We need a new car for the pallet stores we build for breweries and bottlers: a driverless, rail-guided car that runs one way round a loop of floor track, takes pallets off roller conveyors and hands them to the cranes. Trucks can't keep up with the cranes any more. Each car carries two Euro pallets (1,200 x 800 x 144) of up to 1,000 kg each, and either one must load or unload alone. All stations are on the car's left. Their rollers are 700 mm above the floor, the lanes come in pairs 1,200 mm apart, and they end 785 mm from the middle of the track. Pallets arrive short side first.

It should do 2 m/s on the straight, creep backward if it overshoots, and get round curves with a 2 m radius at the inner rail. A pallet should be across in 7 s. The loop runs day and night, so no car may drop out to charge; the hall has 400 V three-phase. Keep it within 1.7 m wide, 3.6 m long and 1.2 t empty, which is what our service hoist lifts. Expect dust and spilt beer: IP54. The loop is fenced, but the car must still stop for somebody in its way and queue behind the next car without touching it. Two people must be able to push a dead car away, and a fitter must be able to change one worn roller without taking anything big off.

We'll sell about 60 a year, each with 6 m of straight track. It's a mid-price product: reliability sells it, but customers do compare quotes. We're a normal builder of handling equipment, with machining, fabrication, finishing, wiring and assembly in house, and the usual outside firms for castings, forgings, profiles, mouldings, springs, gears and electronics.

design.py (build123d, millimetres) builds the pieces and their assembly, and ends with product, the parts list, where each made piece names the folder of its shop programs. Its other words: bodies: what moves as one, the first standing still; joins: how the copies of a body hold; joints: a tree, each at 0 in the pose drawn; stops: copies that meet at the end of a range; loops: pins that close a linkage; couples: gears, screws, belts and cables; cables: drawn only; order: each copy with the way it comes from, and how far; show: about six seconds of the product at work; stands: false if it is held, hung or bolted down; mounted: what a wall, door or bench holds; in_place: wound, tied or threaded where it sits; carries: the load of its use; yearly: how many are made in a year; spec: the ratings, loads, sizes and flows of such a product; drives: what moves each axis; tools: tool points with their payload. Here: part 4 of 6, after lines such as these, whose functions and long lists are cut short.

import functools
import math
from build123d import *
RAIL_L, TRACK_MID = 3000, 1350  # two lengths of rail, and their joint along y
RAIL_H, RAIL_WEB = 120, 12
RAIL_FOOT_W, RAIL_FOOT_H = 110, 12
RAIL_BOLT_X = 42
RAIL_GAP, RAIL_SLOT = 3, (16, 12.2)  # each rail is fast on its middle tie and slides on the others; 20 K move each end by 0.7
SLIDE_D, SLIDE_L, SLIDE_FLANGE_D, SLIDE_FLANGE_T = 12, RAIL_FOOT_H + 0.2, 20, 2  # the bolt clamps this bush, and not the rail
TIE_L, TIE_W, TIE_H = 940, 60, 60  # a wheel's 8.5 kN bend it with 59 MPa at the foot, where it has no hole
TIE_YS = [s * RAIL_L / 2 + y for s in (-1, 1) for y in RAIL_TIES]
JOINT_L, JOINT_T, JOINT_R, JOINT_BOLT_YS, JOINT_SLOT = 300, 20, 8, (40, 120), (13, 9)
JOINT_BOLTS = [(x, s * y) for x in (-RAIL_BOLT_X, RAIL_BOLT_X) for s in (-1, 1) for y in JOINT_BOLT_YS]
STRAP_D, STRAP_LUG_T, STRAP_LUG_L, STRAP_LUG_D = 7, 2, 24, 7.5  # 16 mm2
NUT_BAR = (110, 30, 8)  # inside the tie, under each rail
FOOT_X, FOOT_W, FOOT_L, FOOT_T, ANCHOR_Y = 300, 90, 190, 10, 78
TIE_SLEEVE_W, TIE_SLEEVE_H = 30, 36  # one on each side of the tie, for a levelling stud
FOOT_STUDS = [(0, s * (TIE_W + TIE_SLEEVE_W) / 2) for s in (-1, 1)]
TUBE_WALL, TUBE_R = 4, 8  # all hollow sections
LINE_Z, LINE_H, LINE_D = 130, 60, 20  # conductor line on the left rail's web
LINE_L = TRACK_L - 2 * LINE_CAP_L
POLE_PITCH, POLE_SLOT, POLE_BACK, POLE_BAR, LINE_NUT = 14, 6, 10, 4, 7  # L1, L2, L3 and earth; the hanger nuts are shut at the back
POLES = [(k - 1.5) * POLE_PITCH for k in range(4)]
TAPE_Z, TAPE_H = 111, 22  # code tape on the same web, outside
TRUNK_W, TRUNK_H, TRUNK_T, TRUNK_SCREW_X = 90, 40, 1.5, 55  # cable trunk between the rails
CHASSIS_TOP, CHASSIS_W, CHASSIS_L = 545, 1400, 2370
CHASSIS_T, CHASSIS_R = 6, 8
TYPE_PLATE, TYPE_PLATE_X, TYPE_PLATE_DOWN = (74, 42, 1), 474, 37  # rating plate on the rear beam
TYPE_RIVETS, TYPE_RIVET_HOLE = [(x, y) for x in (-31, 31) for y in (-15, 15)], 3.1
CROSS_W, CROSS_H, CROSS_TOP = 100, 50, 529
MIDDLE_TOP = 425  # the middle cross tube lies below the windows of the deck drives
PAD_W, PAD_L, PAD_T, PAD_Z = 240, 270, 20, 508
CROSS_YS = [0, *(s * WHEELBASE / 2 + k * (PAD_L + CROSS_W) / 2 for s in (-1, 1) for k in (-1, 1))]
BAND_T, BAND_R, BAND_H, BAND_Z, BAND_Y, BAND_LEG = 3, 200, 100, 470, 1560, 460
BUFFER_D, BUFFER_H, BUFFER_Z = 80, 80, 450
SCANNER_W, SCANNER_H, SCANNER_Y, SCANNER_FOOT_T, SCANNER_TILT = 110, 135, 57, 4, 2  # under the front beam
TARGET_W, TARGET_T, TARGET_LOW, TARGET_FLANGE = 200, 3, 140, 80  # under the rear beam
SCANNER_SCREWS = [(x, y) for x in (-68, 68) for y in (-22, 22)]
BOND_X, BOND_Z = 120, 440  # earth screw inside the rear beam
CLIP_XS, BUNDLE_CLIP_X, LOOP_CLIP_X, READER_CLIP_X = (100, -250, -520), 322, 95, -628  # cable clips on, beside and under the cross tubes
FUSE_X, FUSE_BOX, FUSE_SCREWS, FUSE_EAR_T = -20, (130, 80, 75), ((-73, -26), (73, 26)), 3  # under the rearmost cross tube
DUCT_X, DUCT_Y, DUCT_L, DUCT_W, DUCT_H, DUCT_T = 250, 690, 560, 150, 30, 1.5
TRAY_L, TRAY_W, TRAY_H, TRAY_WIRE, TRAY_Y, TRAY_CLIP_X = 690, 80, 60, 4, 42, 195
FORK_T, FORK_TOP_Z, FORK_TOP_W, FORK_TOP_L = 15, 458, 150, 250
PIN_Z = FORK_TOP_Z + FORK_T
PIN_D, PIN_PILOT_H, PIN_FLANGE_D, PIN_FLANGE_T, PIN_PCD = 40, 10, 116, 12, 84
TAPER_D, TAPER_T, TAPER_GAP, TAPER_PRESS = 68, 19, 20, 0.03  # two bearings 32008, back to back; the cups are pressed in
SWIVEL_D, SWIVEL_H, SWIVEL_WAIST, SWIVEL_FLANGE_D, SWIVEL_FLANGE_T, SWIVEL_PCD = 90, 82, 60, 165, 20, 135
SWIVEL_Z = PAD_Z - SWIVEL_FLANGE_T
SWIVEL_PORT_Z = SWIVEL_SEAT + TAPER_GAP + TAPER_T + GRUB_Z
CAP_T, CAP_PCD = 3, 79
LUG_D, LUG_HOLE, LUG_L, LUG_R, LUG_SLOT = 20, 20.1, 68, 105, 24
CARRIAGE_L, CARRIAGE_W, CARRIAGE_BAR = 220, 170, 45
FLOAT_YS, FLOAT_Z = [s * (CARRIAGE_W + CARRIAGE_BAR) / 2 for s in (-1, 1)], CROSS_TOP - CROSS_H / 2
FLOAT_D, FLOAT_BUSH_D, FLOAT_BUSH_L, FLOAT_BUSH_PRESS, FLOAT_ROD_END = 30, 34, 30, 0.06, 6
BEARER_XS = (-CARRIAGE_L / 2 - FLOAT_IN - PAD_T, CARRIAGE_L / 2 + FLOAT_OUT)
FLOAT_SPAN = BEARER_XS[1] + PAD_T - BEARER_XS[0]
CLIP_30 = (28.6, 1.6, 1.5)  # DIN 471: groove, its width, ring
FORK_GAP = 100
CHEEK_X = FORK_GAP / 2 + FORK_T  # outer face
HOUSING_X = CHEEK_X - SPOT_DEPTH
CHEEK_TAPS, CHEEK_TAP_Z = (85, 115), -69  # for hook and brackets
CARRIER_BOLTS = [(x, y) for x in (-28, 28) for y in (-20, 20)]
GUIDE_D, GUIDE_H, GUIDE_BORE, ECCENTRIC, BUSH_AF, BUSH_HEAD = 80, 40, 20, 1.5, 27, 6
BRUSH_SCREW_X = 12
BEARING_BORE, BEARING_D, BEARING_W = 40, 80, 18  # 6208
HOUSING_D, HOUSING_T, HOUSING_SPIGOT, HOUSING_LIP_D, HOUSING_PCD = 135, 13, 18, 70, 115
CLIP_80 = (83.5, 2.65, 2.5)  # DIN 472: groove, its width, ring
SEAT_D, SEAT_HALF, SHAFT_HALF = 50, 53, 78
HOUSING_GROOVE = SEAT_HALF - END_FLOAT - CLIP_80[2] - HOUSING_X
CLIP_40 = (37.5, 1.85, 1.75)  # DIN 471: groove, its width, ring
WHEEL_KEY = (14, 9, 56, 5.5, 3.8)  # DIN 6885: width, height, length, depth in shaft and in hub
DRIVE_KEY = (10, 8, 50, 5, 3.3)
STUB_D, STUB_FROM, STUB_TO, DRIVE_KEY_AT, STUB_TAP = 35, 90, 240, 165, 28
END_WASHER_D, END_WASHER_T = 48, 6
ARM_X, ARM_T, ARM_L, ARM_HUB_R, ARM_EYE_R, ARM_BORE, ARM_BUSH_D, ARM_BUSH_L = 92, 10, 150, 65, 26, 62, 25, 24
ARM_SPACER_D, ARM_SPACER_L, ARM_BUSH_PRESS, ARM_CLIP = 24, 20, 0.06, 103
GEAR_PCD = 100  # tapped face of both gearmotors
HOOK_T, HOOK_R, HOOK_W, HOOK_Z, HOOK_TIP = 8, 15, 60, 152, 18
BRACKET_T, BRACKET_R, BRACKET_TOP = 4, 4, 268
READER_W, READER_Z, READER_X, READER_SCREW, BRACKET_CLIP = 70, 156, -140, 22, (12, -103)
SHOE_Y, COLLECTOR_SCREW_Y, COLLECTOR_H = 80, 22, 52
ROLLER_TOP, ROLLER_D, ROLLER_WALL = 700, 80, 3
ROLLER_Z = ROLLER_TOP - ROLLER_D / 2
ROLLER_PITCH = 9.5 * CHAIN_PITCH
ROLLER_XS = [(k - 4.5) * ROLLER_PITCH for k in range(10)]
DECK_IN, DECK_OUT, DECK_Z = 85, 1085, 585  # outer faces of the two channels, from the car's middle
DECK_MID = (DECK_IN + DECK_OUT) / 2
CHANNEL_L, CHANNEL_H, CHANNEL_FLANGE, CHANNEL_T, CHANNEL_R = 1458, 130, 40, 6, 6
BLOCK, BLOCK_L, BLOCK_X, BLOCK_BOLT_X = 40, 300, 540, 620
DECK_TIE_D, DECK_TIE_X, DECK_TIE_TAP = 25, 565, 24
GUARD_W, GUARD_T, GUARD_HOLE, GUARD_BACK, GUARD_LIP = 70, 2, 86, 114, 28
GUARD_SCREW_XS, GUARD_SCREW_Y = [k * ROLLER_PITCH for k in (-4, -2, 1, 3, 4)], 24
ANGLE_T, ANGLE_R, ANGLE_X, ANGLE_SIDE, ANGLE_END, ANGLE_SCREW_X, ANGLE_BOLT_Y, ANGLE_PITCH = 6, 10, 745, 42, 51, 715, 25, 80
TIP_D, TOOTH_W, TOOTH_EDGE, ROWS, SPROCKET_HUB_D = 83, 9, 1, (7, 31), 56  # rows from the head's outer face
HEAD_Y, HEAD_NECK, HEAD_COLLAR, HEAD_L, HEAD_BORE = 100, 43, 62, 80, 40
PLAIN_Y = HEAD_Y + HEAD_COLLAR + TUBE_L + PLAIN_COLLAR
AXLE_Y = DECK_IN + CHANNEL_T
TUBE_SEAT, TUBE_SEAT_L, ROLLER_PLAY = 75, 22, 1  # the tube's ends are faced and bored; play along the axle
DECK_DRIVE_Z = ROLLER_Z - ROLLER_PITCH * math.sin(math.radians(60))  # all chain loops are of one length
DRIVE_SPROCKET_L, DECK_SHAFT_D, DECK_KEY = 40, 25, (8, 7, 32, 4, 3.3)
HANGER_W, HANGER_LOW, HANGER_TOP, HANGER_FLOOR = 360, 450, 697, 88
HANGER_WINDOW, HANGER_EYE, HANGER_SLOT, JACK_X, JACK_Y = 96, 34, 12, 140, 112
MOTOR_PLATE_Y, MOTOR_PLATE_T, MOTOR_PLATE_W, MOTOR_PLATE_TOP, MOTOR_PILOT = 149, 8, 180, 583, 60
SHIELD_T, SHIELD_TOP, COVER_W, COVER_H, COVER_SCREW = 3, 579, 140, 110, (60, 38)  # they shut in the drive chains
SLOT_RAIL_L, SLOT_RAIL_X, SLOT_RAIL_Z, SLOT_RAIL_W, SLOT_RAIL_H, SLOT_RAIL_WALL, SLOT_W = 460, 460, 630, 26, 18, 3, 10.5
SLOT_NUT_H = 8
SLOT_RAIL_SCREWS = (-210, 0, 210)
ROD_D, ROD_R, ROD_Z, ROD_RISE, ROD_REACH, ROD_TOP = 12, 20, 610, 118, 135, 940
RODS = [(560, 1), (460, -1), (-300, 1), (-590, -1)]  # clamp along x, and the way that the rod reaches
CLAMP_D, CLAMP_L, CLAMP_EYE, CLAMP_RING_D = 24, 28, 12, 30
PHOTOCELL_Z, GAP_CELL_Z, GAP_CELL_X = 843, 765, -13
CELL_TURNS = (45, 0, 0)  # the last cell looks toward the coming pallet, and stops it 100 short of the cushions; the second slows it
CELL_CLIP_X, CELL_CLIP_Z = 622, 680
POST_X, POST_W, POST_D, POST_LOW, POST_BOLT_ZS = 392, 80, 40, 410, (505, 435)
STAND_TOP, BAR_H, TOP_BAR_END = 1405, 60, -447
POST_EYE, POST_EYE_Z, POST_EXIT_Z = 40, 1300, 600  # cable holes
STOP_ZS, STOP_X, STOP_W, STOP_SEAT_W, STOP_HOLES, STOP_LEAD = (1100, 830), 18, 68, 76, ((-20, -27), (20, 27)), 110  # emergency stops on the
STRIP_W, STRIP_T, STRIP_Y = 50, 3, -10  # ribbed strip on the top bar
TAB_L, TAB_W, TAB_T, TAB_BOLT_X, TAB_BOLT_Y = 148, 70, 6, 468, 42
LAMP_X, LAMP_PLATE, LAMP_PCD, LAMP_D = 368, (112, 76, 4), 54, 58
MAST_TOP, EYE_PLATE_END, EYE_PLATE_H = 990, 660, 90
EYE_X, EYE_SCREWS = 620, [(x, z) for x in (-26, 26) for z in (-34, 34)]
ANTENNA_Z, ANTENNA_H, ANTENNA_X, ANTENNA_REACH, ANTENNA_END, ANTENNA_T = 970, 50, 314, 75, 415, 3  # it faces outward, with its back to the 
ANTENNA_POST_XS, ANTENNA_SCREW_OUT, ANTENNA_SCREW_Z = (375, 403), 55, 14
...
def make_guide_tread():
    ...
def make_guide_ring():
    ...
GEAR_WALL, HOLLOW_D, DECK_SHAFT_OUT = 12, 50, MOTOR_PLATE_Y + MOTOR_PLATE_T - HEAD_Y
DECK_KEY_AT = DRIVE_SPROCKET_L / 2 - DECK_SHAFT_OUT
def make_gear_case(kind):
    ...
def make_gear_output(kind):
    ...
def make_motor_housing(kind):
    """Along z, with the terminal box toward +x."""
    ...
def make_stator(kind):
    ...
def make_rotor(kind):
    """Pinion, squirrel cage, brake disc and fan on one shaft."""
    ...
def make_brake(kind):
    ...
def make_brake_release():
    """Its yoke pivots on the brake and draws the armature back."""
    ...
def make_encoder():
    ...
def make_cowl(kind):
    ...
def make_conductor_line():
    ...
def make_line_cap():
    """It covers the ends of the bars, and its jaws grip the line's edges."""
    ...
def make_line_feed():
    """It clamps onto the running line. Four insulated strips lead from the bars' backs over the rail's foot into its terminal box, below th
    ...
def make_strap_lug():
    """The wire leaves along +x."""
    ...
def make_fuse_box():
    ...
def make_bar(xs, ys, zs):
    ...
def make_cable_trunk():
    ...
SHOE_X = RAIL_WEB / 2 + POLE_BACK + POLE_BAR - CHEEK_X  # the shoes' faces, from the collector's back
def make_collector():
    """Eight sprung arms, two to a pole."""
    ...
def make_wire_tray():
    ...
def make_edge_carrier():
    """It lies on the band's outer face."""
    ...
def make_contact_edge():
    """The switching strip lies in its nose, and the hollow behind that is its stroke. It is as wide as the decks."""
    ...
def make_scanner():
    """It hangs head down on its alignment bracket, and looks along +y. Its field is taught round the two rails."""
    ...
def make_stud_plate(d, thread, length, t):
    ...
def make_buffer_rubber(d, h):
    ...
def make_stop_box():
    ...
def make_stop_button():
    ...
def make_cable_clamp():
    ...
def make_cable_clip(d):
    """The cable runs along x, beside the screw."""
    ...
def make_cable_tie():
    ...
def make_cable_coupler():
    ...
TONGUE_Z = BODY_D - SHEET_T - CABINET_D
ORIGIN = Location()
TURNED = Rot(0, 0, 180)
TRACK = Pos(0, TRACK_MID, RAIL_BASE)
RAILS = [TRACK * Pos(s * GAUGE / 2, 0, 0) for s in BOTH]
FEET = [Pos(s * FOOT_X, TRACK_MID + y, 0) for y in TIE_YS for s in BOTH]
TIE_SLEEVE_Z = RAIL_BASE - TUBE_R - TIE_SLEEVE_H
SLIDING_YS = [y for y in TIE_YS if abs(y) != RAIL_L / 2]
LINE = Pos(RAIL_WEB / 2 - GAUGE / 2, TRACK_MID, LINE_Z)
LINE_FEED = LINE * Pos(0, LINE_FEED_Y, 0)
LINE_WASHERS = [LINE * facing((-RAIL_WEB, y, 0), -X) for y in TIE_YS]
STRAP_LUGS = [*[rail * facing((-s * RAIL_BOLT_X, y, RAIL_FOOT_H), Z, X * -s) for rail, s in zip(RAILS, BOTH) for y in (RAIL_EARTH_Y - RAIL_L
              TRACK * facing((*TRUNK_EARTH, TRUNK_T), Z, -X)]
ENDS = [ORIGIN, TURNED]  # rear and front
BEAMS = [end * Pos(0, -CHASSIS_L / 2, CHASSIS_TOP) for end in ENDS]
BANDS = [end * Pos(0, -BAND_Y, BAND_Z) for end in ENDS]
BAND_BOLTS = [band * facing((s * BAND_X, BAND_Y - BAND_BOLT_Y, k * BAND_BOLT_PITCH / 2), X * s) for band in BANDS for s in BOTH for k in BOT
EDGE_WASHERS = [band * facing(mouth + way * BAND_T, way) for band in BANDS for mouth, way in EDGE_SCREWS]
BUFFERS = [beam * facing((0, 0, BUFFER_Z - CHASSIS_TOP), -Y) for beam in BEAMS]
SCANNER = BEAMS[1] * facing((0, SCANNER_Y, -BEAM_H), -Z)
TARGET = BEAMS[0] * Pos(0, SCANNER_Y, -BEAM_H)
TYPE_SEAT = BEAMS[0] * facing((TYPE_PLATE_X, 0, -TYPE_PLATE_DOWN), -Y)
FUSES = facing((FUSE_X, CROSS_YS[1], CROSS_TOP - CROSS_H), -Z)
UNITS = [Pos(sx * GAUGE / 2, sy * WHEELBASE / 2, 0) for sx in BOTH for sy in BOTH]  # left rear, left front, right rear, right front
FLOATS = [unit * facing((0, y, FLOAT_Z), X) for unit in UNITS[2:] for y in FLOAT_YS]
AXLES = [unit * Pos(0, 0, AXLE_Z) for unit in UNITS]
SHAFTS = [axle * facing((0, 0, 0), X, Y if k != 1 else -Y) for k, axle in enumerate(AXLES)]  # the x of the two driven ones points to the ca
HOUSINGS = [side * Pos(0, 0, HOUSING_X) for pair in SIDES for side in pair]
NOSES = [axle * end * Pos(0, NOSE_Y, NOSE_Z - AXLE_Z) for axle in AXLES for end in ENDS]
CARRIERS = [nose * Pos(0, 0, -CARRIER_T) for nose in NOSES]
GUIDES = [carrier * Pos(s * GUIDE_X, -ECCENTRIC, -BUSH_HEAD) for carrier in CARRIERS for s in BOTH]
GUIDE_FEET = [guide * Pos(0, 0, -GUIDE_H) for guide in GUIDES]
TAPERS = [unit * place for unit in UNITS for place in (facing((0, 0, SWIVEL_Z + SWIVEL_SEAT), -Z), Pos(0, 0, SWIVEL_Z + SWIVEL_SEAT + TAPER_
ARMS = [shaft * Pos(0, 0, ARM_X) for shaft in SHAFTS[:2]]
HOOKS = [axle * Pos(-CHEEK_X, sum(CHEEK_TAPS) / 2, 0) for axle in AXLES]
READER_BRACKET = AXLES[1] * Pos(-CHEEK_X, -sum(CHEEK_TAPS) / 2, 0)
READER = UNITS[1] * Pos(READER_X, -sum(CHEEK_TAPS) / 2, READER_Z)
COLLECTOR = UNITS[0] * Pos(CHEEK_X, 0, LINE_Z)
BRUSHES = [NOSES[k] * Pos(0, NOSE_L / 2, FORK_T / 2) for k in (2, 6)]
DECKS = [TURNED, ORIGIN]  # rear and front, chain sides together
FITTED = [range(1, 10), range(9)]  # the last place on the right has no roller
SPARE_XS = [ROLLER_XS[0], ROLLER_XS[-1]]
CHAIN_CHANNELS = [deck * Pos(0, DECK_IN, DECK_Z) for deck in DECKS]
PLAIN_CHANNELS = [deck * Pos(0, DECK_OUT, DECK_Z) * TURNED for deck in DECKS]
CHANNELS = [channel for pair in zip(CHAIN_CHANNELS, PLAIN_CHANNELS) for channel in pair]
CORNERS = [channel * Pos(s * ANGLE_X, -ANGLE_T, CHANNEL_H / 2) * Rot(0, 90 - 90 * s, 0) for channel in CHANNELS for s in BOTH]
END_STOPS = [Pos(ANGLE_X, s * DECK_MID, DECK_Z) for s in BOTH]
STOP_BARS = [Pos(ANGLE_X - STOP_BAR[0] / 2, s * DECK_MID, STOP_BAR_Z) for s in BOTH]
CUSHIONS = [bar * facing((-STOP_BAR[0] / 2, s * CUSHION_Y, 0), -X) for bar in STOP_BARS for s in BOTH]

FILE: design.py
HANGERS = [deck * Pos(0, DECK_IN, DECK_DRIVE_Z) for deck in DECKS]


def slant(degrees):
    return Vector(math.cos(math.radians(degrees)), 0, math.sin(math.radians(degrees)))


def gap_way(k):
    """Whether roller k has a tooth gap at its top or its bottom."""
    return Z if int(abs(k - 4.5)) % 2 == 0 else -Z


def chain_loops(fitted):
    """The deck's loops as (driver, follower, row); the driver None is the gearmotor."""
    outward = [(k + 1, k, k % 2) for k in range(3, -1, -1)] + [(k, k + 1, (k + 1) % 2) for k in range(5, 9)]
    return [(None, 4, 0), (None, 5, 1)] + [loop for loop in outward if loop[1] in fitted]


def chain_place(driver, follower, row):
    start = Vector(0, 0, DECK_DRIVE_Z) if driver is None else Vector(ROLLER_XS[driver], 0, ROLLER_Z)
    along = (Vector(ROLLER_XS[follower], 0, ROLLER_Z) - start).normalized()
    gap = slant(30 if follower == 4 else 150) if driver is None else gap_way(driver)
    return facing(start + Y * (HEAD_Y + ROWS[row]), along.cross(gap), along)


ROLLERS = [deck * facing((ROLLER_XS[k], 0, ROLLER_Z), Y, gap_way(k)) for deck, fitted in zip(DECKS, FITTED) for k in fitted]
HEADS = [roller * place for roller in ROLLERS for place in (Pos(0, 0, HEAD_Y), facing((0, 0, PLAIN_Y), -Z))]
KEY_WAY = slant(KEY_ANGLE)
SPROCKETS = [deck * facing((0, HEAD_Y, DECK_DRIVE_Z), Y, KEY_WAY) for deck in DECKS]
GEAR_CASES = {"travel": [arm * Pos(0, 0, ARM_T) for arm in ARMS], "deck": [deck * facing((0, MOTOR_PLATE_Y + MOTOR_PLATE_T, DECK_DRIVE_Z), Y) for deck in DECKS]}
MOTORS = {kind: [case * facing((0, 0, GEARMOTORS[kind][2]), X, Z) for case in cases] for kind, cases in GEAR_CASES.items()}
DECK_OUTPUTS = [sprocket * Pos(0, 0, DECK_SHAFT_OUT) for sprocket in SPROCKETS]

SENSOR_FACES = [facing((0, y, SLOT_RAIL_Z), -Y) for y in (-DECK_OUT, DECK_IN)]
ROD_YS = [y - SLOT_RAIL_H - CLAMP_EYE for y in (-DECK_OUT, DECK_IN)]
ROD_CLAMPS = [face * Pos(x, 0, SLOT_RAIL_H) for face in SENSOR_FACES for x, _ in RODS]
CELL_CLAMPS = [Pos(x + s * ROD_REACH, y, PHOTOCELL_Z) * Rot(0, 0, turn) * facing((CLAMP_EYE, 0, 0), -X, -Y) for y in ROD_YS for (x, s), turn in zip(RODS, CELL_TURNS)]
GAP_CELLS = [Pos(RODS[3][0] - ROD_REACH, y, GAP_CELL_Z) for y in ROD_YS]
JUNCTION = facing((SLOT_RAIL_X + SLOT_RAIL_SCREWS[0] / 2, -DECK_IN, SLOT_RAIL_Z), Y)
COUPLERS = [Pos(COUPLER_X + s * COUPLER_APART, ROD_YS[0] - 20, COUPLER_Z) * Rot(0, s * COUPLER_LEAN, 0) for s in (1, -1)]
CABLE_CLAMPS = [*[Pos(DUCT_X, y, CROSS_TOP + DUCT_T) for y in CROSS_YS[1:3]], Pos(DUCT_X, 0, MIDDLE_TOP)]
FEED_CLIPS = [ARMS[0] * facing((-ARM_CLIP, 0, ARM_T), Z, -Y), Pos(CLIP_XS[1], CROSS_YS[1], CROSS_TOP)]
READER_CLIPS = [READER_BRACKET * facing((-BRACKET_T, *BRACKET_CLIP), -X, Z), facing((READER_CLIP_X, CROSS_YS[3], CROSS_TOP - CROSS_H), -Z, Y), *[Pos(x, 0, MIDDLE_TOP) for x in CLIP_XS]]
CABLE_CLIPS = [*[facing((LOOP_CLIP_X, s * (CROSS_YS[3] - CROSS_W / 2), CROSS_TOP - CROSS_H / 2), Y * -s, Z * s) for s in BOTH], facing((BUNDLE_CLIP_X, 0, MIDDLE_TOP), Z, -Y)]
CELL_CLIPS = [face * Pos(CELL_CLIP_X, CELL_CLIP_Z - SLOT_RAIL_Z, 0) * TURNED for face in SENSOR_FACES]
CLIPS = [FEED_CLIPS[0], READER_CLIPS[0], *CELL_CLIPS, FEED_CLIPS[1], *READER_CLIPS[1:], *CABLE_CLIPS]  # on the left forks, the decks and the chassis

STAND_Y = -CHASSIS_L / 2 - POST_D / 2
POSTS = [Pos(-POST_X, STAND_Y, 0), Pos(POST_X, STAND_Y, 0), Pos(POST_X, -STAND_Y, 0) * TURNED]  # left post, right post and mast
STOPS = [upright * facing((STOP_X, (POST_D + STOP_SEAT_W) / 2, z), -X, -Y) for upright, z in zip(POSTS[::2], STOP_ZS)]
TAB_X, TAB_TOP = POST_X - POST_W / 2, CHASSIS_TOP + TAB_T
TAB_BOLTS = [Pos(sx * TAB_BOLT_X, sy * (CHASSIS_L / 2 - TAB_BOLT_Y), TAB_TOP) for sx, sy in ((-1, -1), (1, -1), (1, 1))]
LAMP = Pos(LAMP_X, STAND_Y, STAND_TOP + LAMP_PLATE[2])
SENSOR_PLATE = facing((EYE_X, CHASSIS_L / 2, MAST_TOP - EYE_PLATE_H / 2), -Y)
ANTENNA_BRACKET = Pos(ANTENNA_X, STAND_Y - POST_D / 2, ANTENNA_Z)
GRILLE = facing((RESISTOR_X, SHEET_T - CHASSIS_L / 2, LOWER_BAR_Z), Y, -X)
RESISTOR = GRILLE * Pos(0, 0, RESISTOR_LIFT)
CABINET = facing((CABINET_X, CABINET_BACK, CABINET_Z), -Y)
DOOR = CABINET * Pos(0, 0, CABINET_D)
PLATE = CABINET * Pos(0, 0, PLATE_TOP)
MOUNT_PLACES = [CABINET * Pos(x, y, -MOUNT_H) for x, y in WALL_MOUNTS + LUG_MOUNTS]
HINGES = [CABINET * Pos(x, CABINET_H / 2 + HINGE_RISE, HINGE_AT) for x in HINGE_XS]
STAY_BLOCKS = [CABINET * facing((STAY_X + STAY_EYE / 2, *STAY_FOOT), -X, Y), CABINET * facing((STAY_X - STAY_EYE / 2, *STAY_HEAD), X, -Z)]  # on the wall and on the door
STAY = CABINET * facing((STAY_X, *STAY_FOOT), X, Vector(0, *STAY_HEAD) - Vector(0, *STAY_FOOT))
EARTH_POINTS = [PLATE * Pos(*EARTH_AT, 0), STAY_BLOCKS[0] * facing((STAY_BLOCK / 2, 0, -STAY_EARTH), X, -Z), STAY_BLOCKS[1] * facing((STAY_BLOCK / 2, 0, -STAY_EARTH), X, -Y),
                BEAMS[0] * facing((BOND_X, CHASSIS_T, BOND_Z - CHASSIS_TOP), Y, Z)]  # mounting plate, cabinet, door and chassis
LOCK_PLACES = [DOOR * Pos(x, y, 0) for x, y in LOCKS]
SOCKET_PLACES = [CABINET * socket for socket in SOCKETS]
SIGNALS = [CABINET * facing((CABINET_W / 2, y, SIGNAL_Z), X) for y in SIGNAL_YS] + [CABINET * facing((x, -CABINET_H / 2, z), -Y) for x, z in SAFETY_AT]
RESET = CABINET * facing((-CABINET_W / 2, *RESET_AT), -X)
ISOLATOR, *GLANDS = [CABINET * facing((x, -CABINET_H / 2, z), -Y) for x, z in (ISOLATOR_AT, *GLANDS_AT)]
BOARD = PLATE * Pos(*BOARD_AT, BOARD_LIFT)
PALLETS = [Pos(x, s * PALLET_Y, ROLLER_TOP) for x, s in zip(PALLET_XS, BOTH)]
CRATES = [[pallet * Pos((i - 1.5) * CRATE_W, s * CRATE_L / 2, PALLET_H + layer * CRATE_H) for layer in range(LAYERS) for s in BOTH for i in range(4)] for pallet in PALLETS]
TOP_CRATES = [crate for stack in CRATES for crate in stack[-8:]]


def on(frames, points, way=Z):
    """In each frame, a place at each point, with its z along way."""
    return [frame * facing(p, way) for frame in frames for p in points]


def lifted(points, z):
    return [(x, y, z) for x, y in points]


def key_in(shafts, key, d, at):
    return [shaft * facing((d / 2 - key[3], 0, at), X, Z) for shaft in shafts]


def on_rail_foot(points):
    """Where the heads of the bolts bear: on the foot, or on a slide bush."""
    return on(RAILS, [(x, y, SLIDE_L + SLIDE_FLANGE_T if y in SLIDING_YS else RAIL_FOOT_H) for x, y in points])


PLACES = {
    "Foot plate": FEET,
    "Floor anchor": on(FEET, [(0, s * ANCHOR_Y, FOOT_T) for s in BOTH]),
    "Foot stud": on(FEET, lifted(FOOT_STUDS, 90.5)),
    "Jam nut": on(FEET, lifted(FOOT_STUDS, FOOT_T)),
    "Tie sleeve": on(FEET, lifted(FOOT_STUDS, TIE_SLEEVE_Z)),
    "Foot nut": on(FEET, lifted(FOOT_STUDS, TIE_SLEEVE_Z), -Z) + on(FEET, lifted(FOOT_STUDS, TIE_SLEEVE_Z + TIE_SLEEVE_H)),
    "Tie": on([TRACK], [(0, y, -TIE_H / 2) for y in TIE_YS]),
    "Nut bar": on(RAILS, [(0, y, -TUBE_WALL - NUT_BAR[2]) for y in TIE_YS]),
    "Rail": on(RAILS, [(0, s * RAIL_L / 2, 0) for s in BOTH]),
    "Slide bush": on(RAILS, [(s * RAIL_BOLT_X, y, 0) for y in SLIDING_YS for s in BOTH]),
    "Joint plate": on(RAILS, [(0, 0, -JOINT_T)]),
    "Joint washer": on(RAILS, lifted(JOINT_BOLTS, RAIL_FOOT_H)),
    "Joint bolt": on(RAILS, lifted(JOINT_BOLTS, RAIL_FOOT_H + WASHER_T)),
    "Rail bolt": on_rail_foot([(s * RAIL_BOLT_X, y) for y in TIE_YS for s in BOTH]),
    "Conductor line": [LINE],
    "Conductor bar": on([LINE], [(POLE_BACK, 0, z) for z in POLES]),
    "Line feed": [LINE_FEED],
    "Line cap": [LINE * facing((0, s * LINE_L / 2, 0), Z * s) for s in BOTH],
    "Line washer": LINE_WASHERS,
    "Line screw": on(LINE_WASHERS, [(0, 0, WASHER_T)]),
    "Code tape": on([LINE], [(-RAIL_WEB, s * RAIL_L / 2, TAPE_Z - LINE_Z) for s in BOTH]),
    "Cable trunk": [TRACK],
    "Trunk washer": on([TRACK], [(TRUNK_SCREW_X, y, TRUNK_T) for y in TIE_YS]),
    "Trunk screw": on([TRACK], [(TRUNK_SCREW_X, y, TRUNK_T + SERRATED_T[4]) for y in TIE_YS]),
    "Strap lug": STRAP_LUGS,
    "Strap washer": on(STRAP_LUGS, [(0, 0, STRAP_LUG_T)]),
    "Strap screw": on(STRAP_LUGS, [(0, 0, STRAP_LUG_T + SERRATED_T[6])]),
    "Strap nut": on(STRAP_LUGS[-1:], [(0, 0, -TRUNK_T)], -Z),

    "Side girder": [end * Pos(CHASSIS_W / 2, 0, CHASSIS_TOP) for end in ENDS],
    "End beam": BEAMS,
    "Cross tube": [Pos(0, y, (CROSS_TOP if y else MIDDLE_TOP) - CROSS_H / 2) for y in CROSS_YS],
    "Swivel pad": on(UNITS[:2], [(0, 0, PAD_Z)]),
    "Float bearer": on(UNITS[2:], [(x, 0, FLOAT_Z) for x in BEARER_XS], X),
    "Float rod": on(FLOATS, [(0, 0, BEARER_XS[0])]),
    "Float circlip": [rod * facing((0, 0, BEARER_XS[0] + z), way) for rod in FLOATS for z, way in ((0, -Z), (FLOAT_SPAN, Z))],
    "Carriage plate": on(UNITS[2:], [(0, 0, PAD_Z)]),
    "Carriage bar": FLOATS,
    "Float bush": [bar * facing((0, 0, s * (CARRIAGE_L / 2 - FLOAT_BUSH_L)), Z * s) for bar in FLOATS for s in BOTH],
    "Carriage bolt": on(UNITS[2:], lifted(circle_of(SWIVEL_PCD, 4), PAD_Z + FORK_T)),
    "Cable duct": [deck * Pos(s * DUCT_X, DUCT_Y, CROSS_TOP) for deck, s in zip(DECKS, BOTH)],
    "Cable clamp": CABLE_CLAMPS,
    "Clamp screw": on(CABLE_CLAMPS, [(0, 0, CABLE_CLAMP_H)]),
    "Feed clip": FEED_CLIPS,
    "Reader clip": READER_CLIPS,
    "Cable clip": CABLE_CLIPS,
    "Cell clip": CELL_CLIPS,
    "Clip screw": on(CLIPS, [(0, 0, CLIP_T)]),
    "Fuse box": [FUSES],
    "Fuse box screw": on([FUSES], lifted(FUSE_SCREWS, FUSE_EAR_T)),
    "Scanner": [SCANNER],
    "Scanner screw": on([SCANNER], lifted(SCANNER_SCREWS, SCANNER_FOOT_T)),
    "Scanner target": [TARGET],
    "Target screw": on([TARGET], lifted(SCANNER_SCREWS, -TARGET_T), -Z),
    "Type plate": [TYPE_SEAT],
    "Type rivet": on([TYPE_SEAT], lifted(TYPE_RIVETS, TYPE_PLATE[2])),
    "Cable tie": [Pos(x, BUNDLE_Y, BUNDLE_Z) for x in BUNDLE_TIES],
    "Cable coupler": COUPLERS,
    "Duct screw": [Pos(DUCT_X, y, CROSS_TOP + DUCT_T) for y in CROSS_YS[-2:]],
    "Wire tray": on(BEAMS[:1], [(0, TRAY_Y, 0)]),
    "Tray screw": on(BEAMS[:1], [(s * TRAY_CLIP_X, TRAY_Y, 7) for s in BOTH]),
    "Bumper band": BANDS,
    "Band bolt": BAND_BOLTS,
    "Band nut": on(BAND_BOLTS, [(0, 0, -BAND_T - CHASSIS_T)], -Z),
    "Edge carrier": BANDS,
    "Contact edge": BANDS,
    "Edge washer": EDGE_WASHERS,
    "Edge screw": on(EDGE_WASHERS, [(0, 0, WASHER_T)]),
    "Buffer plate": BUFFERS,
    "Buffer rubber": BUFFERS,
    "Buffer nut": on(BUFFERS, [(0, 0, -CHASSIS_T)], -Z),
    "Stop seat": on(STOPS, [(0, 0, -BRACKET_T)]),
    "Stop box": STOPS,
    "Stop button": STOPS,
    "Stop screw": on(STOPS, lifted(STOP_HOLES, 8)),

    "Swivel housing": on(UNITS, [(0, 0, SWIVEL_Z)]),
    "Swivel bolt": on(UNITS[:2], lifted(circle_of(SWIVEL_PCD, 4), PAD_Z + PAD_T)),
    "Swivel seal": on(UNITS, [(0, 0, SWIVEL_Z)]),
    "Swivel cup": TAPERS,
    "Swivel cone": TAPERS,
    "Swivel spacer": on(TAPERS[1::2], [(0, 0, -TAPER_GAP)]),
    "Swivel nut": on(TAPERS[1::2], [(0, 0, TAPER_T)]),
    "Swivel plug": [unit * facing(GRUB_WAY * (SWIVEL_D / 2 - LEAD) + Z * (SWIVEL_Z + SWIVEL_PORT_Z), GRUB_WAY, Z) for unit in UNITS],
    "Swivel cap": on(UNITS, [(0, 0, SWIVEL_Z + SWIVEL_H)]),
    "Cap screw": on(UNITS, lifted(circle_of(CAP_PCD, 3, 90), SWIVEL_Z + SWIVEL_H + CAP_T)),
    "Swivel pin": on(UNITS, [(0, 0, PIN_Z)]),
    "Pin screw": on(UNITS, lifted(circle_of(PIN_PCD, 4), PIN_Z + PIN_FLANGE_T)),
    "Fork top": on(UNITS, [(0, 0, FORK_TOP_Z)]),
    "Stop lug": on(UNITS[:2], [(0, LUG_R, FORK_TOP_Z)]),
    "Fork cheek": [axle * end * facing((FORK_GAP / 2, 0, 0), X) for axle in AXLES for end in ENDS],
    "Nose plate": NOSES,
    "Bearing housing": HOUSINGS,
    "Housing bolt": on(HOUSINGS, lifted(circle_of(HOUSING_PCD, 4), HOUSING_T)),
    "Wheel bearing outer": on(HOUSINGS, [(0, 0, SEAT_HALF - HOUSING_X)]),
    "Wheel bearing inner": on(HOUSINGS, [(0, 0, SEAT_HALF - HOUSING_X)]),
    "Wheel circlip": on(HOUSINGS, [(0, 0, SEAT_HALF + BEARING_W - HOUSING_X)]),
    "Housing circlip": on(HOUSINGS, [(0, 0, HOUSING_GROOVE)]),
    "Wheel hub": SHAFTS,
    "Wheel tread": SHAFTS,
    "Wheel key": key_in(SHAFTS, WHEEL_KEY, SEAT_D, 0),
    "Drive shaft": SHAFTS[:2],
    "Idle shaft": SHAFTS[2:],
    "Drive key": key_in(SHAFTS[:2], DRIVE_KEY, STUB_D, DRIVE_KEY_AT),
    "End washer": on(SHAFTS[:2], [(0, 0, STUB_TO + 4)]),
    "End bolt": on(SHAFTS[:2], [(0, 0, STUB_TO + 4 + END_WASHER_T)]),
    "Travel case": GEAR_CASES["travel"],
    "Travel output": GEAR_CASES["travel"],
    **{f"Travel {part}": MOTORS["travel"] for part in ("motor", "stator", "rotor", "brake", "release", "encoder", "cowl")},
    "Torque arm": ARMS,
    "Arm bolt": on(ARMS, circle_of(GEAR_PCD, 4), -Z),
    "Arm bush": on(SHAFTS[:2], [(-ARM_L, 0, CHEEK_X + ARM_SPACER_L)]),
    "Arm spacer": on(SHAFTS[:2], [(-ARM_L, 0, CHEEK_X)]),
    "Anchor bolt": on(SHAFTS[:2], [(-ARM_L, 0, CHEEK_X + ARM_SPACER_L + ARM_BUSH_L)]),
    "Guide carrier": CARRIERS,
    "Carrier bolt": on(NOSES, lifted(CARRIER_BOLTS, FORK_T)),
    "Eccentric bush": GUIDES,
    "Guide ring": GUIDE_FEET,
    "Guide roller": GUIDE_FEET,
    "Guide tread": GUIDE_FEET,
    "Guide bolt": on(GUIDE_FEET, [(0, ECCENTRIC, 0)], -Z),
    "Hook": HOOKS,
    "Hook bolt": on(AXLES, [(-CHEEK_X - HOOK_T, y, CHEEK_TAP_Z) for y in CHEEK_TAPS], -X),
    "Collector bracket": on(AXLES[:1], [(CHEEK_X, 0, 0)], X),
    "Collector bolt": on(AXLES[:1], [(CHEEK_X + BRACKET_T, s * CHEEK_TAPS[0], CHEEK_TAP_Z) for s in BOTH], X),
    "Collector": [COLLECTOR],
    "Carbon shoe": on([COLLECTOR], [(SHOE_X, s * SHOE_Y, z) for s in BOTH for z in POLES]),
    "Collector screw": on([COLLECTOR], [(BRACKET_T, s * COLLECTOR_SCREW_Y, 0) for s in BOTH], X),
    "Reader bracket": [READER_BRACKET],
    "Reader bolt": on(AXLES[1:2], [(-CHEEK_X - BRACKET_T, -y, CHEEK_TAP_Z) for y in CHEEK_TAPS], -X),
    "Code reader": [READER],
    "Reader screw": on([READER], [(0, s * READER_SCREW, BRACKET_T) for s in BOTH]),
    "Rail brush": BRUSHES,
    "Brush screw": on(BRUSHES, [(s * BRUSH_SCREW_X, 10, 0) for s in BOTH], Y),

    "Chain channel": CHAIN_CHANNELS,
    "Plain channel": PLAIN_CHANNELS,
    "Foot block": [channel * Pos(s * BLOCK_X, BLOCK / 2, -BLOCK) * Rot(0, 0, 90 - 90 * s) for channel in CHANNELS for s in BOTH],

    "Deck bolt": on(CHANNELS, [(s * BLOCK_BOLT_X, BLOCK / 2, -BLOCK - CHASSIS_T) for s in BOTH], -Z),
    "Deck tie": on(CHAIN_CHANNELS, [(s * DECK_TIE_X, BLOCK, -BLOCK / 2) for s in BOTH], Y),
    "Inner tie screw": on(CHAIN_CHANNELS, [(s * DECK_TIE_X, 0, -BLOCK / 2) for s in BOTH], -Y),
    "Outer tie screw": on(PLAIN_CHANNELS, [(s * DECK_TIE_X, 0, -BLOCK / 2) for s in BOTH], -Y),
    "Chain guard": CHAIN_CHANNELS[1:],
    "Rear guard": CHAIN_CHANNELS[:1],
    "Guard lid": [channel * Pos(-s * ROLLER_PITCH / 2, 0, 0) for channel, s in zip(CHAIN_CHANNELS, BOTH)],
    "Guard screw": [channel * Pos(s * x, GUARD_SCREW_Y, GUARD_TOP) for channel, s in zip(CHAIN_CHANNELS, BOTH) for x in GUARD_SCREW_XS],
    "Blanking cap": [deck * facing((x, DECK_IN + GUARD_W, ROLLER_Z), Y) for deck, x in zip(DECKS, SPARE_XS)],
    "Spare bolt": [face * Pos(SPARE_XS[1], ROLLER_Z - SLOT_RAIL_Z, 0) for face in SENSOR_FACES],
    "Spare nut": on(SENSOR_FACES, [(SPARE_XS[1], ROLLER_Z - SLOT_RAIL_Z, -CHANNEL_T)], -Z),
    "Corner angle": CORNERS,
    "Angle screw": on(CORNERS, [(ANGLE_SCREW_X - ANGLE_X, 0, k * ANGLE_PITCH / 2) for k in BOTH], -Y),
    "End stop": END_STOPS,
    "Stop bar": STOP_BARS,
    "Cushion plate": CUSHIONS,
    "Cushion rubber": CUSHIONS,
    "Stop bolt": on(END_STOPS, [(ANGLE_T, s * (DECK_OUT - DECK_MID - ANGLE_BOLT_Y), (CHANNEL_H + k * ANGLE_PITCH) / 2) for s in BOTH for k in BOTH], X),
    "Roller tube": on(ROLLERS, [(0, 0, HEAD_Y + HEAD_COLLAR)]),
    "Sprocket head": HEADS[::2],
    "Plain head": HEADS[1::2],
    "Roller bearing outer": HEADS,
    "Roller bearing inner": HEADS,
    "Roller circlip": [head * facing((0, 0, -ROLLER_PLAY * (k % 2)), -Z) for k, head in enumerate(HEADS)],
    "Roller axle": on(ROLLERS, [(0, 0, AXLE_Y)]),
    "Inner axle bolt": on(ROLLERS, [(0, 0, DECK_IN)], -Z),
    "Outer axle bolt": on(ROLLERS, [(0, 0, DECK_OUT)]),
    "Chain": [deck * chain_place(*loop) for deck, fitted in zip(DECKS, FITTED) for loop in chain_loops(fitted)],
    "Hanger": HANGERS,
    "Hanger bolt": on(HANGERS, [(s * ROLLER_PITCH, -CHASSIS_T, ROLLER_Z - DECK_DRIVE_Z) for s in BOTH], -Y),
    "Hanger nut": on(HANGERS, [(s * ROLLER_PITCH, CHANNEL_T, ROLLER_Z - DECK_DRIVE_Z) for s in BOTH], Y),
    "Jack bolt": on(DECKS, [(s * JACK_X, JACK_Y, DECK_Z - 150) for s in BOTH], -Z),
    "Jack nut": [deck * facing((s * JACK_X, JACK_Y, z), way) for deck in DECKS for s in BOTH for z, way in ((HANGER_LOW, -Z), (HANGER_LOW + CHASSIS_T, Z))],
    "Hanger shield": on(HANGERS, [(x, 0, 0) for x in (-MOTOR_PLATE_W / 2, MOTOR_PLATE_W / 2 - SHIELD_T)], X),
    "Hanger cover": on(HANGERS, [(0, -CHASSIS_T, 0)], -Y),
    "Cover screw": on(HANGERS, [(s * COVER_SCREW[0], -CHASSIS_T - GUARD_T, COVER_SCREW[1]) for s in BOTH], -Y),
    "Motor plate": on(DECKS, [(0, MOTOR_PLATE_Y + MOTOR_PLATE_T, DECK_DRIVE_Z)], -Y),
    "Motor bolt": on(GEAR_CASES["deck"], lifted(circle_of(GEAR_PCD, 4), -MOTOR_PLATE_T), -Z),
    "Deck case": GEAR_CASES["deck"],
    "Deck output": DECK_OUTPUTS,
    **{f"Deck {part}": MOTORS["deck"] for part in ("motor", "stator", "rotor", "brake", "cowl")},
    "Deck key": key_in(DECK_OUTPUTS, DECK_KEY, DECK_SHAFT_D, DECK_KEY_AT),
    "Drive sprocket": SPROCKETS,
    "Sprocket screw": on(SPROCKETS, [(-DECK_SHAFT_D / 2 - 12, 0, sum(ROWS) / 2)], -X),

    "Slot rail": on(SENSOR_FACES, [(s * SLOT_RAIL_X, 0, 0) for s in BOTH]),
    "Slot rail screw": on(SENSOR_FACES, [(s * SLOT_RAIL_X + x, 0, SLOT_RAIL_WALL) for s in BOTH for x in SLOT_RAIL_SCREWS]),
    "Slot nut": on(ROD_CLAMPS, [(0, 0, -SLOT_RAIL_WALL - SLOT_NUT_H)]),
    "Clamp ring": ROD_CLAMPS + CELL_CLAMPS,
    "Rod clamp": ROD_CLAMPS + CELL_CLAMPS,
    "Rod screw": on(ROD_CLAMPS, [(0, 0, CLAMP_L)]),
    "Cell screw": on(CELL_CLAMPS, [(0, 0, CLAMP_L)]),
    "Sensor rod": [Pos(x, y, ROD_Z) * Rot(0, 0, 90 - 90 * s) for y in ROD_YS for x, s in RODS],
    "Photocell": [clamp * Rot(0, 180, 0) for clamp in CELL_CLAMPS],
    "Gap cell": GAP_CELLS,
    "Junction box": [JUNCTION],
    "Junction screw": on([JUNCTION], [(s * SLOT_RAIL_SCREWS[-1] / 2, 0, 6) for s in BOTH]),

    "Left post": on(POSTS[:1], [(0, 0, POST_LOW)]),
    "Right post": on(POSTS[1:2], [(0, 0, POST_LOW)]),
    "Mast": on(POSTS[2:], [(0, 0, POST_LOW)]),
    "Top bar": [Pos(TOP_BAR_END, STAND_Y, STAND_TOP - BAR_H / 2)],
    "Lower bar": [Pos(0, STAND_Y, LOWER_BAR_Z)],
    "Foot tab": [Pos(-TAB_X, -CHASSIS_L / 2, TAB_TOP) * Rot(0, 180, 0), Pos(TAB_X, -CHASSIS_L / 2, CHASSIS_TOP), Pos(TAB_X, CHASSIS_L / 2, TAB_TOP) * Rot(180, 0, 0)],
    "Tab washer": TAB_BOLTS,
    "Tab bolt": on(TAB_BOLTS, [(0, 0, WASHER_T)]),
    "Tab nut": on(TAB_BOLTS, [(0, 0, -TAB_T - CHASSIS_T)], -Z),
    "Post sleeve": on(POSTS, [(0, POST_D / 2 - TUBE_WALL, z) for z in POST_BOLT_ZS], -Y),
    "Post bolt": on(POSTS, [(0, -POST_D / 2, z) for z in POST_BOLT_ZS], -Y),
    "Post nut": on(POSTS, [(0, POST_D / 2 + CHASSIS_T, z) for z in POST_BOLT_ZS], Y),
    "Tube plug": on(POSTS[2:], [(0, 0, MAST_TOP)]),
    "Bar cap": [facing((TOP_BAR_END, STAND_Y, STAND_TOP - BAR_H / 2), -X)],
    "Top strip": [Pos(TOP_BAR_END, STAND_Y + STRIP_Y, STAND_TOP)],
    "Grommet": [POSTS[1] * facing((0, s * POST_D / 2, z), Y * s) for s, z in zip(BOTH, (POST_EYE_Z, POST_EXIT_Z))]
    + [upright * facing((0, POST_D / 2, z - STOP_LEAD), Y) for upright, z in zip(POSTS[::2], STOP_ZS)],
    "Sensor plate": [SENSOR_PLATE],
    "Distance sensor": on([SENSOR_PLATE * EYE_SEAT], [(0, 0, 0)], -Z),
    "Sensor screw": on([SENSOR_PLATE * EYE_SEAT], lifted(EYE_SCREWS, BRACKET_T)),
    "Lamp plate": [LAMP * Pos(0, 0, -LAMP_PLATE[2])],
    "Lamp screw": on([LAMP], lifted(circle_of(LAMP_PCD, 2, 90), 10)),
    **{name: [LAMP] for name in ("Lamp foot", "Lamp socket", "Green lens", "Red lens", "Lamp cap")},
    "Antenna bracket": [ANTENNA_BRACKET],
    "Bracket screw": on([ANTENNA_BRACKET], [(x - ANTENNA_X, -ANTENNA_T, 0) for x in ANTENNA_POST_XS], -Y),
    "Antenna": on([ANTENNA_BRACKET], [(ANTENNA_T, -ANTENNA_SCREW_OUT, 0)], X),
    "Antenna screw": on([ANTENNA_BRACKET], [(0, -ANTENNA_SCREW_OUT, s * ANTENNA_SCREW_Z) for s in BOTH], -X),
    "Resistor shield": on([GRILLE], [(0, 0, -SHEET_T)]),
    "Resistor spacer": on([GRILLE], [(s * RESISTOR_SCREW_X, 0, 0) for s in BOTH]),
    "Braking resistor": [RESISTOR],
    "Resistor screw": on([RESISTOR], [(s * RESISTOR_SCREW_X, 0, 2) for s in BOTH]),
    "Resistor guard": [GRILLE],
    "Lead grommet": on([GRILLE], [(x, -GRILLE_BELOW, z) for x, z in RESISTOR_LEADS], -Y),
    "Grille screw": on([GRILLE], [(s * GRILLE_SCREW_X, 0, SHEET_T) for s in BOTH]),

    "Rivet nut": on(MOUNT_PLACES, [(0, 0, -RIVET_NUT_HEAD)]),
    "Mount stud": [mount * end for mount in MOUNT_PLACES for end in (ORIGIN, facing((0, 0, MOUNT_H), -Z))],
    "Mount rubber": MOUNT_PLACES,
    **{name: [CABINET] for name in ("Cabinet body", "Left side", "Right side")},
    "Cabinet lug": [CABINET * Pos(x, y, 0) * end for (x, y), end in zip(LUG_MOUNTS, ENDS[::-1])],
    "Lug washer": on([CABINET], lifted(LUG_MOUNTS, BRACKET_T)),
    "Seal washer": on([CABINET], lifted(WALL_MOUNTS, SHEET_T)),
    "Cabinet nut": on([CABINET], lifted(WALL_MOUNTS, SHEET_T + SEAL_WASHER_T) + lifted(LUG_MOUNTS, BRACKET_T + WASHER_T)),
    "Plate spacer": on([PLATE], lifted(PLATE_STUDS, -PLATE_T), -Z),
    "Mounting plate": [PLATE * Pos(0, 0, -PLATE_T)],
    "Plate nut": on([PLATE], PLATE_STUDS),
    "Power socket": SOCKET_PLACES[:4],
    "Socket gasket": SOCKET_PLACES[:4],
    "Vent gasket": [CABINET * vent for vent in VENTS],
    "Filter fan": [CABINET * VENTS[1]],
    "Outlet filter": [CABINET * VENTS[0]],
    "Motor plug": SOCKET_PLACES[:4],
    **{name: SOCKET_PLACES[4:] for name in ("Feed inlet", "Feed gasket", "Feed plug")},
    "Socket screw": on(SOCKET_PLACES, [(0, s * SOCKET_SCREW, -SHEET_T) for s in BOTH], -Z),
    "Signal socket": SIGNALS,
    "Signal plug": SIGNALS,
    "Lock nut": on(SIGNALS + GLANDS, [(0, 0, -SHEET_T)], -Z),
    "Gland": GLANDS,
    "Isolator": [ISOLATOR],
    "Isolator handle": [ISOLATOR],
    "Reset contact": [RESET],
    "Reset button": [RESET],
    "Reset seal": [RESET],
    **{name: on([PLATE], [(x, WALL_UNIT_Y) for x in sizes[0]]) for name, sizes in WALL_UNITS.items()},
    "Unit screw": on([PLATE], lifted([p for name in WALL_UNITS for p in wall_unit_screws(name)], 3)),
    "Din rail": [PLATE * Pos(0, DIN_Y, 0)],
    "Din rail screw": on([PLATE], [(x, DIN_Y, 1) for x in DIN_SCREW_XS]),
    **{name: on([PLATE], [(x, DIN_Y, DIN_H) for x in sizes[0]]) for name, sizes in RAIL_UNITS.items()},
    "Earth lug": EARTH_POINTS,
    "Earth washer": on(EARTH_POINTS, [(0, 0, 1)]),
    "Earth screw": on(EARTH_POINTS[:1], [(0, 0, 1 + SERRATED_T[6])]),
    "Earth nut": on(EARTH_POINTS[:1], [(0, 0, -PLATE_T)], -Z),
    "Bond screw": on(EARTH_POINTS[1:], [(0, 0, 1 + SERRATED_T[6])]),
    "Standoff": on([BOARD], lifted(BOARD_HOLES, -BOARD_LIFT)),
    "IO board": [BOARD],
    "Board screw": on([BOARD], lifted(BOARD_HOLES, BOARD_T)),
    "Gasket": [CABINET * Pos(0, 0, BODY_D)],
    "Cabinet door": [DOOR],
    "Fixed leaf": HINGES,
    "Door leaf": HINGES,
    "Hinge screw": on([CABINET], [(x, y + HINGE_T, z) for side in BOTH for x, y, z in hinge_screws(side)], Y),
    **{name: on([CABINET], [(x, y - SHEET_T, z) for x, y, z in hinge_screws(side)], -Y) for name, side in zip(("Roof nut", "Door nut"), BOTH)},
    "Wire clip": [*[CABINET * facing((x, CABINET_H / 2 - SHEET_T, ROOF_CLIP_Z), -Y, Z) for x, _ in DOOR_WIRES],
                  *[CABINET * facing((x, y, CABINET_D - SHEET_T), -Z, X) for x, y in [*[(x + WIRE_LOOP, y) for x, y in DOOR_WIRES], (EARTH_CLIP_X, DOOR_WIRES[0][1])]]],
    "Stay block": STAY_BLOCKS,
    "Stay screw": STAY_BLOCKS,
    "Stay sleeve": [STAY],
    "Stay bar": [STAY],
    **{name: LOCK_PLACES for name in ("Lock housing", "Lock insert", "Lock tongue")},
    "Housing nut": on(LOCK_PLACES, [(0, 0, -SHEET_T)], -Z),
    "Tongue screw": on(LOCK_PLACES, [(0, 0, TONGUE_Z - 3)], -Z),
    "Display": [DOOR * Pos(*DISPLAY_AT, 0)],
    "Screen": [DOOR * Pos(*DISPLAY_AT, 0)],

    "Pallet": PALLETS,
    "Crate": [crate for stack in CRATES for crate in stack],
    "Bottles": on(TOP_CRATES, [(0, 0, CRATE_FLOOR)]),
    "Crown corks": on(TOP_CRATES, [(0, 0, CRATE_FLOOR + BOTTLE_H)]),
}


def placed(name, piece=None):
    piece = piece or make_fastener(FASTENERS[name])
    return [place * piece for place in PLACES[name]]


if __name__ == "__main__":
    assembly = Compound(children=[
        *placed("Foot plate", make_foot_plate()),  # Foot plate
        *placed("Floor anchor", make_flange_bolt(FOOT_T)),  # Floor anchor
        *placed("Foot stud"),  # Foot stud
        *placed("Jam nut"),  # Jam nut
        *placed("Tie sleeve", make_tie_sleeve()),  # Tie sleeve
        *placed("Foot nut"),  # Foot nut
        *placed("Tie", make_tie()),  # Tie
        *placed("Nut bar", make_nut_bar()),  # Nut bar
        *placed("Rail", make_rail()),  # Rail
        *placed("Slide bush", make_slide_bush()),  # Slide bush
        *placed("Joint plate", make_joint_plate()),  # Joint plate
        *placed("Joint washer", make_ring(24, 8.4, 0, WASHER_T)),  # Joint washer
        *placed("Joint bolt"),  # Joint bolt
        *placed("Rail bolt"),  # Rail bolt
        *placed("Conductor line", make_conductor_line()),  # Conductor line
        *placed("Conductor bar", make_bar((0, POLE_BAR), (-LINE_L / 2, LINE_L / 2), (-POLE_SLOT / 2, POLE_SLOT / 2))),  # Conductor bar
        *placed("Line feed", make_line_feed()),  # Line feed
        *placed("Line cap", make_line_cap()),  # Line cap
        *placed("Line washer", make_ring(*SLOT_WASHER, 0, WASHER_T)),  # Line washer
        *placed("Line screw"),  # Line screw
        *placed("Code tape", make_bar((-0.5, 0), ((RAIL_GAP - RAIL_L) / 2, (RAIL_L - RAIL_GAP) / 2), (-TAPE_H / 2, TAPE_H / 2))),  # Code tape
        *placed("Cable trunk", make_cable_trunk()),  # Cable trunk
        *placed("Trunk washer", make_ring(8, 4.3, 0, SERRATED_T[4])),  # Trunk washer
        *placed("Trunk screw"),  # Trunk screw
        *placed("Strap lug", make_strap_lug()),  # Strap lug
        *placed("Strap washer", make_ring(11, 6.4, 0, SERRATED_T[6])),  # Strap washer
        *placed("Strap screw"),  # Strap screw
        *placed("Strap nut"),  # Strap nut
        *placed("Side girder", make_side_girder()),  # Side girder
        *placed("End beam", make_end_beam()),  # End beam
        *placed("Cross tube", make_cross_tube()),  # Cross tube
        *placed("Swivel pad", make_swivel_pad()),  # Swivel pad
        *placed("Float bearer", make_float_bearer()),  # Float bearer
        *placed("Float rod", make_float_rod()),  # Float rod
        *placed("Float circlip", make_circlip(CLIP_30, 3.5, 5)),  # Float circlip
        *placed("Carriage plate", make_carriage_plate()),  # Carriage plate
        *placed("Carriage bar", make_carriage_bar()),  # Carriage bar
        *placed("Float bush", make_ring(FLOAT_BUSH_D + FLOAT_BUSH_PRESS, FLOAT_D, 0, FLOAT_BUSH_L)),  # Float bush
        *placed("Carriage bolt"),  # Carriage bolt
        *placed("Cable duct", make_cable_duct()),  # Cable duct
        *placed("Cable clamp", make_cable_clamp()),  # Cable clamp
        *placed("Clamp screw"),  # Clamp screw
        *placed("Feed clip", make_cable_clip(POWER_D)),  # Feed clip
        *placed("Reader clip", make_cable_clip(SIGNAL_D)),  # Reader clip
        *placed("Cable clip", make_cable_clip(POWER_D)),  # Cable clip
        *placed("Cell clip", make_cable_clip(CELL_D)),  # Cell clip
        *placed("Clip screw"),  # Clip screw
        *placed("Fuse box", make_fuse_box()),  # Fuse box
        *placed("Fuse box screw"),  # Fuse box screw
        *placed("Scanner", make_scanner()),  # Scanner
        *placed("Scanner screw"),  # Scanner screw
        *placed("Scanner target", make_scanner_target()),  # Scanner target
        *placed("Target screw"),  # Target screw
        *placed("Type plate", make_type_plate()),  # Type plate
        *placed("Type rivet", make_type_rivet()),  # Type rivet
        *placed("Cable tie", make_cable_tie()),  # Cable tie
        *placed("Cable coupler", make_cable_coupler()),  # Cable coupler
        *placed("Duct screw"),  # Duct screw
        *placed("Wire tray", make_wire_tray()),  # Wire tray
        *placed("Tray screw"),  # Tray screw
        *placed("Bumper band", make_bumper_band()),  # Bumper band
        *placed("Band bolt"),  # Band bolt
        *placed("Band nut"),  # Band nut
        *placed("Edge carrier", make_edge_carrier()),  # Edge carrier
        *placed("Contact edge", make_contact_edge()),  # Contact edge
        *placed("Edge washer", make_ring(*SLOT_WASHER, 0, WASHER_T)),  # Edge washer
        *placed("Edge screw"),  # Edge screw
        *placed("Buffer plate", make_stud_plate(BUFFER_D, 12, 30, 3)),  # Buffer plate
        *placed("Buffer rubber", make_buffer_rubber(BUFFER_D, BUFFER_H)),  # Buffer rubber
        *placed("Buffer nut"),  # Buffer nut
        *placed("Stop seat", make_stop_seat()),  # Stop seat
        *placed("Stop box", make_stop_box()),  # Stop box
        *placed("Stop button", make_stop_button()),  # Stop button
        *placed("Stop screw"),  # Stop screw
        *placed("Swivel housing", make_swivel_housing()),  # Swivel housing
        *placed("Swivel bolt"),  # Swivel bolt
        *placed("Swivel seal", make_swivel_seal()),  # Swivel seal
        *placed("Swivel cup", make_taper_cup()),  # Swivel cup
        *placed("Swivel cone", make_taper_cone()),  # Swivel cone
        *placed("Swivel spacer", make_swivel_spacer()),  # Swivel spacer
        *placed("Swivel nut", make_swivel_nut()),  # Swivel nut
        *placed("Swivel plug"),  # Swivel plug
        *placed("Swivel cap", make_swivel_cap()),  # Swivel cap
        *placed("Cap screw"),  # Cap screw
        *placed("Swivel pin", make_swivel_pin()),  # Swivel pin
        *placed("Pin screw"),  # Pin screw
        *placed("Fork top", make_fork_top()),  # Fork top
        *placed("Stop lug", make_stop_lug()),  # Stop lug
        *placed("Fork cheek", make_fork_cheek()),  # Fork cheek
        *placed("Nose plate", make_nose_plate()),  # Nose plate
        *placed("Bearing housing", make_bearing_housing()),  # Bearing housing
        *placed("Housing bolt"),  # Housing bolt
        *placed("Wheel bearing outer", make_outer_ring(BEARING_BORE, BEARING_D, BEARING_W)),  # Wheel bearing outer
        *placed("Wheel bearing inner", make_inner_ring(BEARING_BORE, BEARING_D, BEARING_W)),  # Wheel bearing inner
        *placed("Wheel circlip", make_circlip(CLIP_40, 4.4, 6)),  # Wheel circlip
        *placed("Housing circlip", make_bore_circlip(CLIP_80, 7, 8.5)),  # Housing circlip
        *placed("Wheel hub", make_wheel_hub()),  # Wheel hub
        *placed("Wheel tread", make_wheel_tread()),  # Wheel tread
        *placed("Wheel key", make_key(WHEEL_KEY)),  # Wheel key
        *placed("Drive shaft", make_drive_shaft()),  # Drive shaft
        *placed("Idle shaft", make_idle_shaft()),  # Idle shaft
        *placed("Drive key", make_key(DRIVE_KEY)),  # Drive key
        *placed("End washer", make_end_washer()),  # End washer
        *placed("End bolt"),  # End bolt
        *placed("Travel case", make_gear_case("travel")),  # Travel case
        *placed("Travel output", make_gear_output("travel")),  # Travel output
        *placed("Travel motor", make_motor_housing("travel")),  # Travel motor
        *placed("Travel stator", make_stator("travel")),  # Travel stator
        *placed("Travel rotor", make_rotor("travel")),  # Travel rotor
        *placed("Travel brake", make_brake("travel")),  # Travel brake
        *placed("Travel release", make_brake_release()),  # Travel release
        *placed("Travel encoder", make_encoder()),  # Travel encoder
        *placed("Travel cowl", make_cowl("travel")),  # Travel cowl
        *placed("Torque arm", make_torque_arm()),  # Torque arm
        *placed("Arm bolt"),  # Arm bolt
        *placed("Arm bush", make_ring(ARM_BUSH_D + ARM_BUSH_PRESS, 12.1, 0, ARM_BUSH_L)),  # Arm bush
        *placed("Arm spacer", make_ring(ARM_SPACER_D, 13, 0, ARM_SPACER_L)),  # Arm spacer
        *placed("Anchor bolt"),  # Anchor bolt
        *placed("Guide carrier", make_guide_carrier()),  # Guide carrier
        *placed("Carrier bolt"),  # Carrier bolt

        *placed("Eccentric bush", make_eccentric_bush()),  # Eccentric bush
        *placed("Guide ring", make_guide_ring()),  # Guide ring
        *placed("Guide roller", make_guide_roller()),  # Guide roller
        *placed("Guide tread", make_guide_tread()),  # Guide tread
        *placed("Guide bolt", make_flange_bolt(60)),  # Guide bolt
        *placed("Hook", make_hook()),  # Hook
        *placed("Hook bolt"),  # Hook bolt
        *placed("Collector bracket", make_collector_bracket()),  # Collector bracket
        *placed("Collector bolt"),  # Collector bolt
        *placed("Collector", make_collector()),  # Collector
        *placed("Carbon shoe", make_bar((0, -34 - SHOE_X), (-25, 25), (-2.2, 2.2))),  # Carbon shoe
        *placed("Collector screw"),  # Collector screw
        *placed("Reader bracket", make_reader_bracket()),  # Reader bracket
        *placed("Reader bolt"),  # Reader bolt
